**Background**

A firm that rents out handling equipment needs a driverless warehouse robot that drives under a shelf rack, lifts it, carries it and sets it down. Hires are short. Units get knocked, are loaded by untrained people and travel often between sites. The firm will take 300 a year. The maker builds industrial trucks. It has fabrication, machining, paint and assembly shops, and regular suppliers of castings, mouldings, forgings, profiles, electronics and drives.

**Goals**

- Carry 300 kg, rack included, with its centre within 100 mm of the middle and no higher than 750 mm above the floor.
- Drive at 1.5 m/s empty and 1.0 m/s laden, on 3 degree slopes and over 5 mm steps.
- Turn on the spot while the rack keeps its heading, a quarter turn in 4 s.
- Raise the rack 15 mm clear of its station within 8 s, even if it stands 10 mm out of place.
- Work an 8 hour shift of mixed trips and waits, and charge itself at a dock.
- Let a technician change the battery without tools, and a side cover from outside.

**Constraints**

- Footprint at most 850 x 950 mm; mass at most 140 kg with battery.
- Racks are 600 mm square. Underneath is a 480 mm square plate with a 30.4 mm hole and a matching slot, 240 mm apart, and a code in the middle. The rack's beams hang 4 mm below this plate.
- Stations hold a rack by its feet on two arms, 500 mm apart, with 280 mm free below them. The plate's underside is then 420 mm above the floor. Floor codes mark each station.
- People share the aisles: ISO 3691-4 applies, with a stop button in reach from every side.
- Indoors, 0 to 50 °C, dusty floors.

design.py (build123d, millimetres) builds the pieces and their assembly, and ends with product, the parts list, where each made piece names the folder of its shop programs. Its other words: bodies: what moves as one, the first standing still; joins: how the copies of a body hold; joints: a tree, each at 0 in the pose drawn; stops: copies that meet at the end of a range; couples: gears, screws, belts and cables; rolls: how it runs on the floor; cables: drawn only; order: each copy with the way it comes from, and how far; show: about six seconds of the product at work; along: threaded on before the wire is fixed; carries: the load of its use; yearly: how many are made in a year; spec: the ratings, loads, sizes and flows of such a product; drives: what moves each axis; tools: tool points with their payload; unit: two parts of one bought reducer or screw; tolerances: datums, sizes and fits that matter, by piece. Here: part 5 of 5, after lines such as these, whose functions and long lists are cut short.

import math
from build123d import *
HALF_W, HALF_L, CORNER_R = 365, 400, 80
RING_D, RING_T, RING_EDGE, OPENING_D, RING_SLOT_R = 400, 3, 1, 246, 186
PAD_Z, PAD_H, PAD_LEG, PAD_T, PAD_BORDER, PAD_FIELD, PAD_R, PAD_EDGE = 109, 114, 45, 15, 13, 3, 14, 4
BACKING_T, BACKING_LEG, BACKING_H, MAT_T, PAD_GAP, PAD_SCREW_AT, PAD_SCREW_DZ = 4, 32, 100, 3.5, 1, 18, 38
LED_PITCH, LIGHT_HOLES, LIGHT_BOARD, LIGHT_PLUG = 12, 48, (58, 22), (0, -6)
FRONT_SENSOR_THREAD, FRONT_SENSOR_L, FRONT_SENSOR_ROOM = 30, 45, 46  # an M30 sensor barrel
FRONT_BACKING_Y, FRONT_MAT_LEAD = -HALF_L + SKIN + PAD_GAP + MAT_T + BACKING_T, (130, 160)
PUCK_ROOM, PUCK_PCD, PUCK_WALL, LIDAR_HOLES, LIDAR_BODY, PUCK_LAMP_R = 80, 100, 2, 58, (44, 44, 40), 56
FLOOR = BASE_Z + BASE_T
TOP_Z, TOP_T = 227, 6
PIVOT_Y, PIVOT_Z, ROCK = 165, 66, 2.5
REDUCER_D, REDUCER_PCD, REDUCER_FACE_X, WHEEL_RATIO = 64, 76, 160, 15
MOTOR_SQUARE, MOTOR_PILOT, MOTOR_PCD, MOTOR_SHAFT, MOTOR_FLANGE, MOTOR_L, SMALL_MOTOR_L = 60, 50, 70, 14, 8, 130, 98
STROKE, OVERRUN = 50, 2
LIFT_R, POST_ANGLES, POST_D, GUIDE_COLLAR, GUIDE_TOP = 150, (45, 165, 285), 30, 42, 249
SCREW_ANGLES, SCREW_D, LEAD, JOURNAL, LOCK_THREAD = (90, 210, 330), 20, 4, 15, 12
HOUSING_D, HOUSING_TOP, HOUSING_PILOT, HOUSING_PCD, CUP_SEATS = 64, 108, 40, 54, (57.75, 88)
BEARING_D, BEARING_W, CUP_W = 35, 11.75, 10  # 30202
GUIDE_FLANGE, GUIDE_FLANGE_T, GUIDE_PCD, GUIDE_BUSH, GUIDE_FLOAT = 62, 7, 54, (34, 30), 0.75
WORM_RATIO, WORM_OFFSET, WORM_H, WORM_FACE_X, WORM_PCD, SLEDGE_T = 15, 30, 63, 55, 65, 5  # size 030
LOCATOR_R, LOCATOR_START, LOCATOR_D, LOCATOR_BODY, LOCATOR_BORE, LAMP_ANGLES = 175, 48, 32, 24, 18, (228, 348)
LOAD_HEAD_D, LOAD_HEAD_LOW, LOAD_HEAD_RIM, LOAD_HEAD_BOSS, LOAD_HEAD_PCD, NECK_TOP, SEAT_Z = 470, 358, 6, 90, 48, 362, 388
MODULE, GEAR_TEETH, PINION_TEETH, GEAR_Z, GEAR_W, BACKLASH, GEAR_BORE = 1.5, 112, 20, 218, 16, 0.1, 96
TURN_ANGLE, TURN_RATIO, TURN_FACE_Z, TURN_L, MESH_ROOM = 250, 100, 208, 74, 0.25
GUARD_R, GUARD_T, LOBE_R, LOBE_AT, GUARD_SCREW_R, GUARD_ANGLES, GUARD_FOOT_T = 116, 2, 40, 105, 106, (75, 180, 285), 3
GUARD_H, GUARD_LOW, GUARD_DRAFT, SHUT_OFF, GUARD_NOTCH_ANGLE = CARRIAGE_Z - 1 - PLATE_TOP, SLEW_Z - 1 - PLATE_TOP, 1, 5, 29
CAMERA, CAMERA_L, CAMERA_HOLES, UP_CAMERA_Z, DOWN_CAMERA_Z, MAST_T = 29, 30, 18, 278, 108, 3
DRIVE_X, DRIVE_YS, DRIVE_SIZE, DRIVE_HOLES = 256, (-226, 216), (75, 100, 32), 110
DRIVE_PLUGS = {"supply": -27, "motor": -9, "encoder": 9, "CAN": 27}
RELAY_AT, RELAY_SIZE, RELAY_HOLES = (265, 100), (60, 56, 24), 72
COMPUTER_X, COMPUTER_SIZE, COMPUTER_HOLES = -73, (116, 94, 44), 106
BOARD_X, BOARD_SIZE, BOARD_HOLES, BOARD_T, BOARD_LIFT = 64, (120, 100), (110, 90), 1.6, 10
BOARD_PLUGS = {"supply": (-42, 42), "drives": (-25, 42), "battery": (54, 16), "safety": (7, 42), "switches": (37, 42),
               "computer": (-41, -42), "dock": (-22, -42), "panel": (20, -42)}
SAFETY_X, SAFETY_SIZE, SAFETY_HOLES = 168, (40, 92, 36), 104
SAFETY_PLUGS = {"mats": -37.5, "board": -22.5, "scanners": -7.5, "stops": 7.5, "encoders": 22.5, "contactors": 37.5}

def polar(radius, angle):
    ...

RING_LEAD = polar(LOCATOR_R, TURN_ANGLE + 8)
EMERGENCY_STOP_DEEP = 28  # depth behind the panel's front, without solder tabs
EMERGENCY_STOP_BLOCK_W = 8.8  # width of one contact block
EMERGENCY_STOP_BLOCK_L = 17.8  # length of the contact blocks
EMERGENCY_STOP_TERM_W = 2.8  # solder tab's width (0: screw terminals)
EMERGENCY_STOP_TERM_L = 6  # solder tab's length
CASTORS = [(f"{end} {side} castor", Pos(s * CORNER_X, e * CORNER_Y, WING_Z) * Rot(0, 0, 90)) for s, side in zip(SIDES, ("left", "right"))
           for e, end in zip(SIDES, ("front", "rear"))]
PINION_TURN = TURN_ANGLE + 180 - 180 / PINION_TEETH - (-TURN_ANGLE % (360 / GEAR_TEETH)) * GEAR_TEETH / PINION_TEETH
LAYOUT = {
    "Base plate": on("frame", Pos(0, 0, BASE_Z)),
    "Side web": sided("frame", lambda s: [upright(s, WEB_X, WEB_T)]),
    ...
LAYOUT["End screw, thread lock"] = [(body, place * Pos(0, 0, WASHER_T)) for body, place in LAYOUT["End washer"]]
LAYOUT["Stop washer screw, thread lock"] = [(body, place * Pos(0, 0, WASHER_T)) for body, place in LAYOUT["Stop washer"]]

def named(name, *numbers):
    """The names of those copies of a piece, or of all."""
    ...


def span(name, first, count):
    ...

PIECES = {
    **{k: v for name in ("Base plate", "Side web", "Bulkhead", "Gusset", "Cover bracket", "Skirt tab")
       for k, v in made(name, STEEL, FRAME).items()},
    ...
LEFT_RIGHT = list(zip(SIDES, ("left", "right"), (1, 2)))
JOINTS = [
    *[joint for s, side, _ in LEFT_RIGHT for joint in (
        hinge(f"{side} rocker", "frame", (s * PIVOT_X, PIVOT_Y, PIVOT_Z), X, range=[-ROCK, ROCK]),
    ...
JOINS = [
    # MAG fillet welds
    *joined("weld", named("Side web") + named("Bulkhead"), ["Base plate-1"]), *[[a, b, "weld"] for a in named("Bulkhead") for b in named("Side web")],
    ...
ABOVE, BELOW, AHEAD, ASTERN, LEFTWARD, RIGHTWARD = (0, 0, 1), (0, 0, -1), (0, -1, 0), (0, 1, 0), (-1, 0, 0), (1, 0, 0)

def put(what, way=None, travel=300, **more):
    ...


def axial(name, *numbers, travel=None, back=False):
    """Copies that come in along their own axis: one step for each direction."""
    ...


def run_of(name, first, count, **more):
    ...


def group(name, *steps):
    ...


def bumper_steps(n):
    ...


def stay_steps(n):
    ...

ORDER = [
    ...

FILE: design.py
    *group("turn drive", put(["Turn reducer-1", "Turn reducer input-1", "Turn reducer output-1"]), put("Pinion key-1", (*polar(1, PINION_TURN), 0), 40),
           put("Turn drive plate-1", ABOVE, 40), axial("Turn plate screw"), put("Pinion-1", ABOVE, 30), axial("End washer", 1),
           axial("End screw, thread lock", 1)),
    *group("lift", put("Lift plate-1"), put(named("Lift post") + named("Turn drive stand") + ["Camera mast-1"], ABOVE, 30), run_of("Post screw, thread lock", 1, 3),
           axial("Mast screw, thread lock", 3, 4),
           put("@turn drive", ABOVE, 150), axial("Stand screw"), put(["Turn motor-1", "Turn rotor-1"], BELOW, 60), run_of("Motor screw", 13, 4),
           axial("Clamp screw", 4, travel=200),
           put("Code camera-2", ABOVE, 50), axial("Camera screw", 3, 4), put("Camera ring light-1", ABOVE, 30),
           put("Gear guard-1", ABOVE, 170), axial("Guard screw, nylon patch")),
    *put("@lift", ABOVE), *put(named("Nut sleeve"), ABOVE, 20), *axial("Nut screw, thread lock"),
    *put(span("Stop washer", 1, 3), ABOVE, 20), *run_of("Stop washer screw, thread lock", 1, 3),
    # The guides go on to their posts first and are screwed to the top plate last, so that the posts align them.
    *[step for n in (1, 2, 3) for step in group(f"guide {n}", put(f"Guide housing-{n}"), put(f"Guide bush-{n}", ABOVE, 40)) + put(f"@guide {n}", ABOVE, 80)],
    *put("Top plate-1", ABOVE, 150), *axial("Top plate screw"), *axial("Guide screw, thread lock"),
    *group("rear", put("Rear skirt-1"), bumper_steps(1), bumper_steps(2), run_of("Bumper screw, thread lock", 1, 4), stay_steps(1),
           put(["Charge socket-1", "Service socket-1", "Dock receiver-2"] + named("Obstacle sensor") + named("Charging contact") + named("Charging pad"), ASTERN, 40),
           axial("Panel nut M16", 1, 2, 3, 4, 8, 9), axial("Panel nut M8", 7)),
    *group("front", put("Front skirt-1"), bumper_steps(3), bumper_steps(4), run_of("Bumper screw, thread lock", 5, 4), stay_steps(2),
           axial("Front sensor", travel=60), axial("Panel nut M30", travel=60)),
    *group("band", put("Upper band-1"), put(named("Light standoff"), AHEAD, 20), put(named("Strip nut"), ASTERN, 10),
           group("strip", put("Control strip-1"), put(["Light bar-1", "Light slot-1"], AHEAD, 10), put("Status LED-1", ASTERN, 10)), put("@strip", AHEAD, 20),
           axial("Strip screw"),
           put(["Power button-1", "Dock receiver-1"] + named("Panel button"), AHEAD, 40), axial("Antenna"), axial("Panel nut M16", 5, 6, 7),
           axial("Panel nut M12"), axial("Panel nut M8", 3), axial("Stop button seat", back=True), axial("Seat screw, thread lock"),
           *[put([f"Stop button-{n}", f"Stop button head-{n}"], way, 40) for n, way in ((1, RIGHTWARD), (2, ASTERN))],
           axial("Stop button nut", back=True), axial("Stop button contacts", back=True),
           put(named("Light board") + ["Speaker-1"], ASTERN, 30), run_of("Board screw", 5, 4)),
    *put("@band", ABOVE, 200), *axial("Cover screw, thread lock", 3, 4, 7, 8),
    *group("puck", put("Puck base-1"), put(named("Puck nut"), ABOVE, 10), put("Lidar window-1", ABOVE, 40), put("Puck lens-1", ABOVE, 10), axial("Puck eye")),
    *group("deck", put("Deck-1"), put("Puck lamp-1", BELOW, 10), put("Lidar-1", BELOW, 40), axial("Lidar screw"), put("@puck", ABOVE, 40), axial("Puck screw")),
    *put("@deck", ABOVE, 150), *put(named("Deck fitting"), ABOVE, 20), *axial("Deck screw"), *put("Deck ring-1", ABOVE, 150),
    *put(named("Ring stud"), ABOVE, 40), *axial("Stud screw"),
    *group("carriage", put("Carriage-1"), put(named("Nest dowel"), BELOW, 20),
           put(["Slewing outer ring-1", "Slewing inner ring-1"], BELOW, 50), axial("Slewing ring screw"),
           put("Ring gear-1", BELOW, 40), axial("Gear screw"),
           put("Home switch-1", BELOW, 40), axial("Panel nut M8", 6, travel=20), put("Disc LED ring-1", ABOVE, 20), put("Carriage switch mat-1", BELOW, 60)),
    *put("@carriage", ABOVE, 150), *run_of("Post screw, thread lock", 4, 3),
    *group("disc", put("Disc-1"), put(named("Locating bush"), ABOVE, 30), put(named("Disc light pipe"), ABOVE, 30), put("Turntable hub-1", BELOW, 40),
           axial("Disc screw"),
           put("Home magnet-1", BELOW, 20), put("Disc rim-1", BELOW, 50), axial("Rim screw")),
    *group("column", put("Column-1"), put("Diffuser-1", BELOW, 60), put("Dowel-3", ABOVE, 20), put("Column cap-1", ABOVE, 50), axial("Cap screw, thread lock"),
           put(named("Cap light pipe"), ABOVE, 20)),
    *group("load head", put("Load head-1"), put(named("Docking pin") + ["Camera window-1"], ABOVE, 20)),
    *put("@disc", ABOVE, 100), *axial("Hub screw"), *put("@column", ABOVE, 80), *axial("Column screw"),
    *put("@load head", ABOVE, 30), *axial("Load head screw, thread lock"),
    # The skirts go on last, and come off with the screws outside: the electronics and drives lie behind them.
    *group("front mat", put("Front backing-1"), put("Front switch mat-1", AHEAD, 20)), *put("@front mat", AHEAD, 60), *axial("Backing screw, thread lock"),
    *put("@rear", ASTERN, 200), *put("@front", AHEAD, 200), *axial("Tab screw, thread lock"),
    *[step for s, _, n in LEFT_RIGHT for step in put(f"Side skirt-{n}", [s, 0, 0], 60)], *axial("Cover screw, thread lock", 1, 2, 5, 6),
    *put("Battery-1", ASTERN, 250), *group("door", put("Battery door-1"), put(named("Door pad"), AHEAD, 10)), *put("@door", ASTERN, 60), *axial("Door screw"),
    *put("Shelf rack-1", ABOVE, 60),
]

# ---- Electrics
# Rails
#   51.2 V, 60 A   battery -> main fuse -> two contactors in series -> distribution block -> four servo drives, each fused at 15 A (slow: it bears the peak)
#                  The precharge relay bridges the second contactor for a second before it closes; the chopper takes what the battery can't when braking.
#   51.2 V, 30 A   dock contacts -> fuse and charge relay, which closes only on the dock -> the battery's charge contactor
#   51.2 V, 10 A   hand charger's socket -> its own fuse, behind the charge relay, so that the dock contacts stay dead
#                  The socket and the dock each have a negative lead to the distribution block.
#   24 V, 5 A      the battery's fused auxiliary pin -> converter -> controller board -> computer, safety controller, the drives' logic, switches and lamps
#   24 V, 1.2 A    safety controller -> the drives' brake supply pins; without it the brakes close
#   5 V, 1 A       computer's USB -> both code cameras and the ring light
#   3.3 V, 0.2 A   regulator on the controller board -> its processor and CAN transceiver
# Cores: battery leads 10 mm2, dock leads 6, the charge socket's 2.5, each drive's feed 2 x 2.5, 400 W motors 4 x 1.5 + 2 x 0.5, turn motor 4 x 0.75 + 2 x 0.5
# Motors: each has its own drive (12 A, 36 A peak), one cable for its three phases and its 24 V brake, and one for its encoder
#   left and right wheel: rear left and rear right drive; lift: front left drive; turntable: front right drive
# One cable runs from the controller board through the four drives in turn: CAN, 24 V logic, the quick-stop line, both torque-off lines and the brake supply.
# Each wheel's drive repeats both channels of its encoder to the safety controller, which so knows speed and direction.
# The battery's protection board and the computer are on the same CAN bus.
# The power button's first pole wakes the battery, through the controller board's plugs; its second tells the board to shut down.
# Stop circuit, in the safety controller, whatever the processor does:
#   Every stop is a stop 1. The quick-stop line drops, the motors brake at 1.3 m/s2 (0.8 in reverse) into the battery or the chopper, and the encoders watch the ramp.
#     At standstill, or at once if the ramp is not kept, the torque goes off and the brakes close. They only hold, and are tried against the motors at each docking.
#   Protective stop: the front sensor, which looks from z 117 at all between 30 mm over the floor and the rack, or in reverse a rear sensor.
#     The speed picks the front field: 1.3 m long to 1.5 m/s, 1 m to 1 m/s (laden, downhill too), 0.35 m to 0.3 m/s. The contactors stay in, and the robot goes on 2 s after the field is clear.
#   Docking: the rear sensors are muted while the processor asks for it, the rear receiver sees the dock's beam and the speed is under 0.1 m/s. The mats stay live.
#   Latching stop: a stop button, a bumper mat, the front mat, the carriage's mat, a broken lead or a welded contact. Both contactors open as well,
#     and only the reset button starts it again. The carriage's mat stops the lift within 0.5 mm, under 70 N, and after the reset lets it only rise until it is free.
#   Reversing is held to 0.3 m/s. The lidar finds the way and slows the robot early; nothing's safety rests on it.
# Inputs of the controller board: run and warning from the safety controller, lift limits, turntable home, both dock receivers, voltage on the dock contacts (to 76 V),
#   power, reset and brake-release buttons; the last two and the rear receiver also go to the safety controller.
# Its outputs: ready and the docking request to the safety controller, charge relay, disc LED ring, two light boards, status and puck lamps, speaker. There is no fan.
# Plugs, cable ties and the edge strip in the frame's windows aren't drawn

BEND = 3.85  # a cable's bends, in diameters
RED, DARK, ORANGE, GREEN, VIOLET, GREY = [f"{colour} rubber" for colour in ("red", "black", "orange", "green", "#6a3d9a", "grey")]


def lead(d, finish, start, end, *corners):
    """A cable between two terminals (body, point, way out), with rounded corners; a corner's fourth word is the body that carries it."""
    (first, begin, out), (last, close, back) = start, end
    way = [(first, begin), (first, begin + out * BEND * d)] + [(c[3] if len(c) > 3 else "frame", Vector(c[:3]))
                                                               for c in corners] + [(last, close + back * BEND * d), (last, close)]
    way = [p for k, p in enumerate(way) if k == 0 or (p[1] - way[k - 1][1]).length > 1]
    through = [start]
    for (_, a), (body, b), (_, c) in zip(way, way[1:], way[2:]):
        come, go = (b - a).normalized(), (c - b).normalized()
        half = math.radians(come.get_angle(go)) / 2
        leg, crown = BEND * d * math.tan(half), BEND * d * (1 / math.cos(half) - 1)
        through += [(body, b - come * leg, come), (body, b + (go - come).normalized() * crown, (come + go).normalized()),
                    (body, b + go * leg, go)] if half > 0.2 else [(body, b, (come + go).normalized())]
    through.append((last, close, -back))
    through = [start] + [p for p, q in zip(through[1:], through[2:]) if min((p[1] - q[1]).length, (p[1] - begin).length) > d / 2] + through[-1:]
    return {"d": d, "finish": finish, "through": [[body, [round(v, 2) for v in point], [round(v, 3) for v in heading]] for body, point, heading in through]}


def terminal(name, number, point, way=ABOVE):
    """A point on that copy of a piece, and the way out, both in the piece's own coordinates."""
    body, place = LAYOUT[name][number - 1]
    return body, (place * Pos(point)).position, (place * Pos(way)).position - place.position


def tail(name, number, depth, x=0, y=0):
    return terminal(name, number, (x, y, -depth), BELOW)


def board_plug(name, shift=0):
    return terminal("Controller board", 1, (BOARD_PLUGS[name][0] + shift, BOARD_PLUGS[name][1], BOARD_T + 7))


def safety_plug(name, shift=0):
    return terminal("Safety controller", 1, (shift, SAFETY_PLUGS[name], SAFETY_SIZE[2] + 8))


def relay_pin(end, shift):
    return terminal("Charge relay", 1, (end * RELAY_SIZE[0] / 2, shift, 14), (end, 0, 0))


def drive_plug(number, name, shift=0):
    outer = -1 if number < 3 else 1
    return terminal("Servo drive", number, (outer * DRIVE_PLUGS[name], shift, DRIVE_SIZE[2] + 13))


def motor_plug(name, number, plug):
    length = MOTOR_L if name == "Servo motor" else SMALL_MOTOR_L
    return terminal(name, number, (MOTOR_SQUARE / 2 + 12, 0, {"power": 35, "encoder": 12}[plug] - length), RIGHTWARD)


def stud(number, side):
    return terminal("Contactor", number, (10 * side, 0, 52))


def bus(way, shift=0):
    return terminal("Distribution block", 1, (12 * way - 30, shift, 32))


def battery_pin(x, top=False):
    return terminal("Battery socket", 1, (x, 10, 9), ASTERN) if top else terminal("Battery socket", 1, (x, 0, 14))


def port(side, y):
    return terminal("Navigation computer", 1, (side * COMPUTER_SIZE[0] / 2, y, 33), (side, 0, 0))


def stop_terminal(number, end):
    return tail("Stop button contacts", number, EMERGENCY_STOP_DEEP + EMERGENCY_STOP_TERM_L, end * EMERGENCY_STOP_BLOCK_W / 2, EMERGENCY_STOP_BLOCK_L / 2 - 0.8 * EMERGENCY_STOP_TERM_W)


def bumper_lead(number):
    return terminal("Bumper switch mat", number,
                    *[((-PAD_SCREW_AT, CORNER_R + BACKING_T, 0), AHEAD), ((CORNER_R + BACKING_T, -PAD_SCREW_AT, 0), LEFTWARD)][1 - number % 2])

def carriage_mat_lead():
    """It leaves the mat's inner edge, opposite the notch in the gear guard."""
    way = Vector(*polar(1, TURN_ANGLE + GUARD_NOTCH_ANGLE + 5))
    return terminal("Carriage switch mat", 1, Vector(*polar(LOBE_AT, TURN_ANGLE), -MAT_T / 2) + way * (LOBE_R + OPENING_D / 2 - GUARD_R), tuple(-way))


CABLES = [
    # Battery, fuse, contactors and distribution
    lead(6, RED, battery_pin(-10), terminal("Main fuse", 1, (17, 0, 30))),
    lead(6, RED, terminal("Main fuse", 1, (-17, 0, 30)), stud(1, -1), (-131, 145, 126)),
    lead(6, RED, stud(1, 1), stud(2, -1)),
    lead(6, RED, stud(2, 1), bus(0), (0, 106, 105), (68, 112, 105)),
    lead(3, RED, terminal("Contactor", 2, (-10, -4, 48), AHEAD), terminal("Precharge relay", 1, (-14, 0, 30)), (-50, 74, 78)),
    lead(3, RED, terminal("Contactor", 2, (14, 0, 48), RIGHTWARD), terminal("Precharge relay", 1, (14, 0, 30)), (-10, 90, 80)),
    lead(6, DARK, battery_pin(10), bus(1, -7), (-20, 111, 99), (79, 108, 95)),
    lead(4, RED, battery_pin(0), terminal("Converter", 1, (-46, 12, 15), LEFTWARD), (-45, 128, 70), (-20, 108, 55)),
    lead(4, RED, terminal("Converter", 1, (46, -12, 20), RIGHTWARD), board_plug("supply"), (165, 64, 150), (168, -268, 139), (36, -284, 128)),
    # Charging
    lead(5, RED, tail("Charging pad", 1, 24), relay_pin(1, -18), (-186, 346, 80)),
    lead(4, RED, tail("Charge socket", 1, 20, 3.5), relay_pin(1, 18), (-184, 365, 105)),
    lead(4, DARK, tail("Charge socket", 1, 20, -3.5), bus(1), (-178, 362, 120), (-171, 294, 153), (8, 220, 166), (55, 178, 165)),
    lead(5, RED, relay_pin(-1, -18), battery_pin(-15, True), (-172, 178, 118)),
    lead(5, DARK, tail("Charging pad", 2, 24), bus(1, 7), (184, 345, 84), (180, 215, 100), (160, 178, 100), (100, 176, 100)),
    lead(3, GREY, relay_pin(-1, 10), board_plug("dock", 3), (-185, 192, 138), (-183, 135, 156), (-164, -254, 171), (-64, -330, 140), (20, -340, 142)),
    lead(3, GREY, tail("Dock receiver", 2, 20), board_plug("dock", -3), (-135, 278, 171), (-172, 180, 158), (-165, -273, 153), (-84, -330, 150), (25, -354, 115)),
    # Supply of the drives
    lead(7, RED, bus(5), drive_plug(4, "supply"), (172, 151, 172), (217, 172, 204)),
    lead(7, RED, bus(4), drive_plug(3, "supply", 4), (134, 164, 150), (211, 160, 167), (216, -113, 205)),
    lead(7, RED, bus(3), drive_plug(2, "supply"), (105, 179, 121), (76, 183, 162), (56, 276, 175), (-195, 287, 206)),
    lead(7, RED, bus(2), drive_plug(1, "supply"), (92, 166, 160), (146, 166, 160), (146, 270, 200), (-209, 286, 214), (-217, -112, 204)),
    lead(5, RED, drive_plug(3, "supply", -4), terminal("Brake chopper", 1, (-18, 12, 40)), (227, -270, 201)),
    # Motors with their brakes, and encoders
    lead(8, ORANGE, motor_plug("Servo motor", 1, "power"), drive_plug(2, "motor"), (-143, 73, 104), (-164, 121, 116), (-171, 124, 182), (-254, 149, 222)),
    lead(5, GREEN, motor_plug("Servo motor", 1, "encoder"), drive_plug(2, "encoder", -4), (-70, 74, 110), (-150, 74, 112), (-155, 134, 130), (-158, 146, 193),
         (-275, 147, 210)),
    lead(8, ORANGE, motor_plug("Servo motor", 2, "power"), drive_plug(4, "motor"), (135, 76, 83), (158, 130, 120), (163, 132, 182), (238, 159, 209)),
    lead(5, GREEN, motor_plug("Servo motor", 2, "encoder"), drive_plug(4, "encoder", -4), (70, 82, 98), (144, 90, 106), (146, 130, 124), (145, 127, 186),
         (264, 127, 212)),
    lead(8, ORANGE, motor_plug("Servo motor", 3, "power"), drive_plug(1, "motor"), (-160, -127, 186), (-271, -138, 207)),
    lead(5, GREEN, motor_plug("Servo motor", 3, "encoder"), drive_plug(1, "encoder"), (-163, -144, 183), (-260, -124, 196)),
    # The turn motor's leads dive under the belt, and lie in a slack bow up to their clips on the base
    lead(7, ORANGE, motor_plug("Turn motor", 1, "power"), drive_plug(3, "motor"), (84, -101, 75, "lift"), (79, -205, 35), (152, -205, 35), (157, -148, 161),
         (236, -179, 204)),
    lead(5, GREEN, motor_plug("Turn motor", 1, "encoder"), drive_plug(3, "encoder"), (58, -136, 81, "lift"), (64, -172, 34), (142, -172, 34), (199, -180, 162),
         (238, -182, 196)),
    # CAN
    lead(6, VIOLET, board_plug("drives"), drive_plug(3, "CAN", -4), (60, -300, 190), (230, -320, 200), (283, -280, 200)),
    lead(6, VIOLET, drive_plug(3, "CAN", 4), drive_plug(4, "CAN", -4)),
    lead(6, VIOLET, drive_plug(4, "CAN", 4), drive_plug(2, "CAN", 4), (270, 302, 200), (-270, 302, 200)),
    lead(6, VIOLET, drive_plug(2, "CAN", -4), drive_plug(1, "CAN")),
    lead(3, VIOLET, battery_pin(5, True), board_plug("battery"), (-45, 184, 105), (150, 183, 107), (164, 149, 138), (186, -275, 163), (65, -289, 130)),
    lead(4, VIOLET, board_plug("computer"), port(1, -10)),
    # Stop circuit
    lead(6, GREY, board_plug("safety"), safety_plug("board"), (90, -320, 135)),
    lead(4, GREY, stop_terminal(1, 1), safety_plug("stops", 8), (229, -323, 189), (180, -333, 166)),
    lead(4, GREY, stop_terminal(2, 1), safety_plug("stops", -8), (-250, 260, 222), (-254, -302, 228), (-53, -342, 175), (102, -329, 162)),
    lead(4, GREEN, drive_plug(2, "encoder", 4), safety_plug("encoders", -8), (-262, 168, 226), (-223, -302, 218), (-101, -311, 177), (108, -301, 180)),
    lead(4, GREEN, drive_plug(4, "encoder", 4), safety_plug("encoders", 8), (256, 174, 215), (250, -278, 222), (188, -310, 217)),
    lead(5, GREY, safety_plug("contactors"), terminal("Contactor", 2, (20, 0, 20), RIGHTWARD), (173, -290, 155), (190, 15, 140), (125, 71, 104), (107, 83, 95),
         (12, 92, 70)),
    lead(3, GREY, terminal("Contactor", 2, (-20, 0, 20), LEFTWARD), terminal("Contactor", 1, (20, 0, 20), RIGHTWARD)),
    lead(2, GREY, terminal("Contactor", 2, (20, 0, 10), RIGHTWARD), terminal("Precharge relay", 1, (-15, 14, 10), ASTERN)),
    lead(3, GREY, bumper_lead(1), safety_plug("mats", 7.5), (266, 383, 172), (228, 338, 175), (185, 322, 172), (183, 250, 146), (183, -300, 146)),
    lead(3, GREY, bumper_lead(2), safety_plug("mats", -7.5), (-266, 382, 162), (-228, 338, 175), (-196, 315, 172), (-181, 250, 143), (-182, -295, 156),
         (-106, -317, 165)),
    lead(3, GREY, bumper_lead(3), safety_plug("mats", -12.5), (-247, -386, 128), (-233, -386, 128), (-102, -382, 135), (55, -379, 132)),
    lead(3, GREY, bumper_lead(4), safety_plug("mats", 12.5), (262, -378, 125), (245, -378, 150), (200, -375, 148)),
    lead(3, GREY, terminal("Front switch mat", 1, (*FRONT_MAT_LEAD, 0), BELOW), safety_plug("mats", 2.5), (160, -372, 155)),
    lead(2, GREY, carriage_mat_lead(), safety_plug("mats", -2.5), (-25, -131, 247, "lift"), (-26, -128, 174, "lift"), (10, -191, 165, "lift"), (116, -205, 197),
         (162, -230, 186), (164, -290, 175), (165, -358, 160)),
    lead(4, GREY, tail("Front sensor", 1, FRONT_SENSOR_L), safety_plug("scanners", -12), (41, -342, 119), (98, -339, 121)),
    lead(4, GREY, tail("Lidar", 1, LIDAR_BODY[2], 10), safety_plug("scanners", -4), (102, -313, 130)),
    lead(3, GREY, tail("Obstacle sensor", 1, 24), safety_plug("scanners", 4), (-180, 343, 164), (-176, 247, 146), (-175, -267, 155), (-61, -369, 168)),
    lead(3, GREY, tail("Obstacle sensor", 2, 24), safety_plug("scanners", 12), (192, 339, 145), (187, 225, 154), (157, -304, 145)),
    # Switches and lamps of the lift
    lead(3, GREY, tail("Lift limit switch", 1, 18), board_plug("switches", 6), (180, 228, 158), (173, 170, 144), (173, -272, 146), (120, -276, 120)),
    lead(3, GREY, tail("Lift limit switch", 2, 18), board_plug("switches", 2), (176, 233, 170), (178, 170, 150), (178, -280, 147), (115, -282, 128)),
    lead(3, GREY, tail("Home switch", 1, 18), board_plug("switches", -2), (-47, -130, 215, "lift"), (-48, -132, 168, "lift"), (-20, -200, 166, "lift"),
         (120, -225, 190), (150, -240, 175), (152, -282, 165), (110, -290, 130)),
    lead(2, GREY, terminal("Disc LED ring", 1, (*RING_LEAD, 0), BELOW), board_plug("switches", -6), (-36, -169, 252, "lift"),
         (-28, -134, 252, "lift"), (-29, -129, 168, "lift"), (-1, -194, 166, "lift"), (120, -215, 190), (156, -236, 178), (158, -286, 165), (105, -295, 134)),
    # Cameras, lidar, radio and service
    lead(3, DARK, tail("Code camera", 2, 0), port(1, 24), (0, 0, 168, "lift"), (70, -95, 168, "lift"), (100, -160, 166, "lift"), (140, -225, 192),
         (143, -282, 185), (30, -305, 150)),
    lead(2, DARK, terminal("Camera ring light", 1, (0, -22.2, 0), BELOW), terminal("Code camera", 2, (0, -CAMERA / 2, 10), AHEAD)),
    lead(3, DARK, tail("Code camera", 1, 0), port(-1, 30), (0, 0, 141.5), (-174, -20, 141.5), (-174, -275, 141.5), (-160, -299, 100)),
    lead(4, DARK, tail("Lidar", 1, LIDAR_BODY[2], -4), port(1, 10), (8, -319, 156)),
    lead(3, DARK, tail("Antenna", 1, 12), port(-1, -6), (310, -200, 218), (235, -305, 215), (120, -350, 190), (-120, -345, 150), (-160, -337, 125)),
    lead(3, DARK, tail("Antenna", 2, 12), port(-1, 12), (90, 330, 165), (-170, 260, 160), (-178, 180, 144), (-178, -285, 144), (-160, -317, 100)),
    lead(4, DARK, tail("Service socket", 1, 20), port(1, 1), (180, 365, 120), (176, 260, 132), (170, 160, 152), (168, -290, 152), (30, -331, 140)),
    # Control strip and puck
    lead(2, GREY, terminal("Light board", 1, (*LIGHT_PLUG, -6), BELOW), board_plug("panel", -16), (-120, -362, 190), (50, -362, 160)),
    lead(2, GREY, tail("Power button", 1, 26), board_plug("panel", -12), (-170, -358, 190), (54, -358, 162)),
    lead(2, GREY, tail("Status LED", 1, 0), board_plug("panel", -8), (-80, -372, 185), (58, -366, 162)),
    lead(2, GREY, tail("Panel button", 1, 20), board_plug("panel", -4), (-55, -370, 190), (62, -370, 164)),
    lead(2, GREY, tail("Puck lamp", 1, 0), board_plug("panel"), (4, -368, 212), (70, -364, 170)),
    lead(2, GREY, terminal("Speaker", 1, (0, 0, 8)), board_plug("panel", 4), (80, -372, 170)),
    lead(2, GREY, tail("Panel button", 2, 20), board_plug("panel", 8), (89, -372, 180)),
    lead(2, GREY, tail("Dock receiver", 1, 20), board_plug("panel", 12), (98, -369, 167)),
    lead(2, GREY, terminal("Light board", 2, (*LIGHT_PLUG, -6), BELOW), board_plug("panel", 16), (160, -371, 185), (104, -371, 160)),
]

product = {
    "name": "Top-lifting warehouse mobile robot",
    "yearly": 300,
    "pieces": PIECES,
    "bodies": {body: [f"{name}-{k + 1}" for name, places in LAYOUT.items() for k, (owner, _) in enumerate(places) if owner == body] for body in ["frame"]
               + [j["moves"] for j in JOINTS]},
    "joins": JOINS,
    "joints": JOINTS,
    "stops": [{"joint": f"{side} rocker", "at": at, "between": pair} for _, side, n in LEFT_RIGHT
              for at, pair in ((-ROCK, [f"Rocker buffer-{n}", f"Side web-{n}"]), (ROCK, [f"Bogie buffer-{n}", f"Outrigger-{n}"]))]
    + [{"joint": "lift", "at": -OVERRUN, "between": ["Lead nut-1", "Pulley-1"]},
       {"joint": "lift", "at": STROKE + OVERRUN, "between": ["Lead nut-1", "Stop washer-1"]}],
    "couples": [  # each lead screw and its nut, and each reducer, is bought as one unit
        *[{"follows": f"{side} rotor", "drive": f"{side} wheel", "ratio": WHEEL_RATIO, "between": [f"Wheel reducer input-{n}", f"Wheel reducer output-{n}"],
           "unit": True} for _, side, n in LEFT_RIGHT],
        *[{"follows": f"lead screw {n}", "drive": "lift", "ratio": -360 / LEAD, "between": [f"Lead screw-{n}", f"Lead nut-{n}"], "unit": True}
          for n in (1, 2, 3)],
        {"follows": "lift pulley", "drive": "lead screw 2", "between": ["Pulley-4", "Pulley-2"], "belt": "Lift belt-1"},  # the one belt turns all three screws
        {"follows": "lift rotor", "drive": "lift pulley", "ratio": WORM_RATIO, "between": ["Worm shaft-1", "Worm output-1"], "unit": True},
        {"follows": "pinion", "drive": "turntable", "ratio": -GEAR_TEETH / PINION_TEETH, "between": ["Pinion-1", "Ring gear-1"]},
        {"follows": "turn rotor", "drive": "pinion", "ratio": TURN_RATIO, "between": ["Turn reducer input-1", "Turn reducer output-1"], "unit": True},
    ],
    "drives": [
        *[{"joint": f"{side} wheel", "by": [f"Servo motor-{n}", f"Servo rotor-{n}"], "rated": 17, "peak": 44, "speed": 1146, "brake": True}
          for _, side, n in LEFT_RIGHT],
        {"joint": "lift", "by": ["Servo motor-3", "Servo rotor-3"], "rated": 4800, "peak": 6000, "speed": 12, "brake": True},
        {"joint": "turntable", "by": ["Turn motor-1", "Turn rotor-1"], "rated": 60, "peak": 150, "speed": 32, "brake": True},
    ],
    # The rated load has its centre within 100 mm of the axis and under z 750; laden, the robot speeds up at 0.5 m/s2 and stops at 1.3, or at 0.8 in reverse.
    "tools": [{"on": "Load head-1", "at": [0, 0, SEAT_Z], "payload_kg": 300}],
    "rolls": {"along": [0, -1, 0], "wheels": [[f"{side} wheel", f"Tyre-{n}"] for _, side, n in LEFT_RIGHT]
              + [[f"{name} wheel", f"Castor wheel-{k + 1}"] for k, (name, _) in enumerate(CASTORS)]},
    "carries": [{"on": ["Load head-1"], "newtons": 2943}],
    "tolerances": {  # the seats of pressed parts
        "Screw housing": {"general": "ISO 2768-mK",
                          "features": [{"at": [0, 0, z - FLOOR], "size": "JS6"} for z in (CUP_SEATS[0] - CUP_W / 2, CUP_SEATS[1] + CUP_W / 2)]},
        "Guide housing": {"general": "ISO 2768-mK", "features": [{"at": [0, 0, GUIDE_TOP - TOP_Z - GUIDE_BUSH[1] / 2], "size": "H7"}]},
        "Locating bush": {"general": "ISO 2768-mK", "features": [{"at": [LOCATOR_BODY / 2, 0, -7], "size": "js6"}]},
    },
    "cables": CABLES,
    "order": ORDER,
    "show": [{"move": {"lift": STROKE}, "seconds": 2},
             {"move": {"roll": -500}, "seconds": 1.5},
             {"move": {"turntable": 90}, "seconds": 1.8}, {"move": {"lift": 0}, "seconds": 1.5}],
    # The mass is without the rack. The watts are a shift's mean, with empty trips and waits; nonstop under full load the pack lasts 5 hours
    "spec": {"grams": 148000, "size": [2 * (HALF_W + PAD_T), None, None], "volts": 51.2, "watts": 150, "run_hours": 8, "celsius": [0, 50]},
}
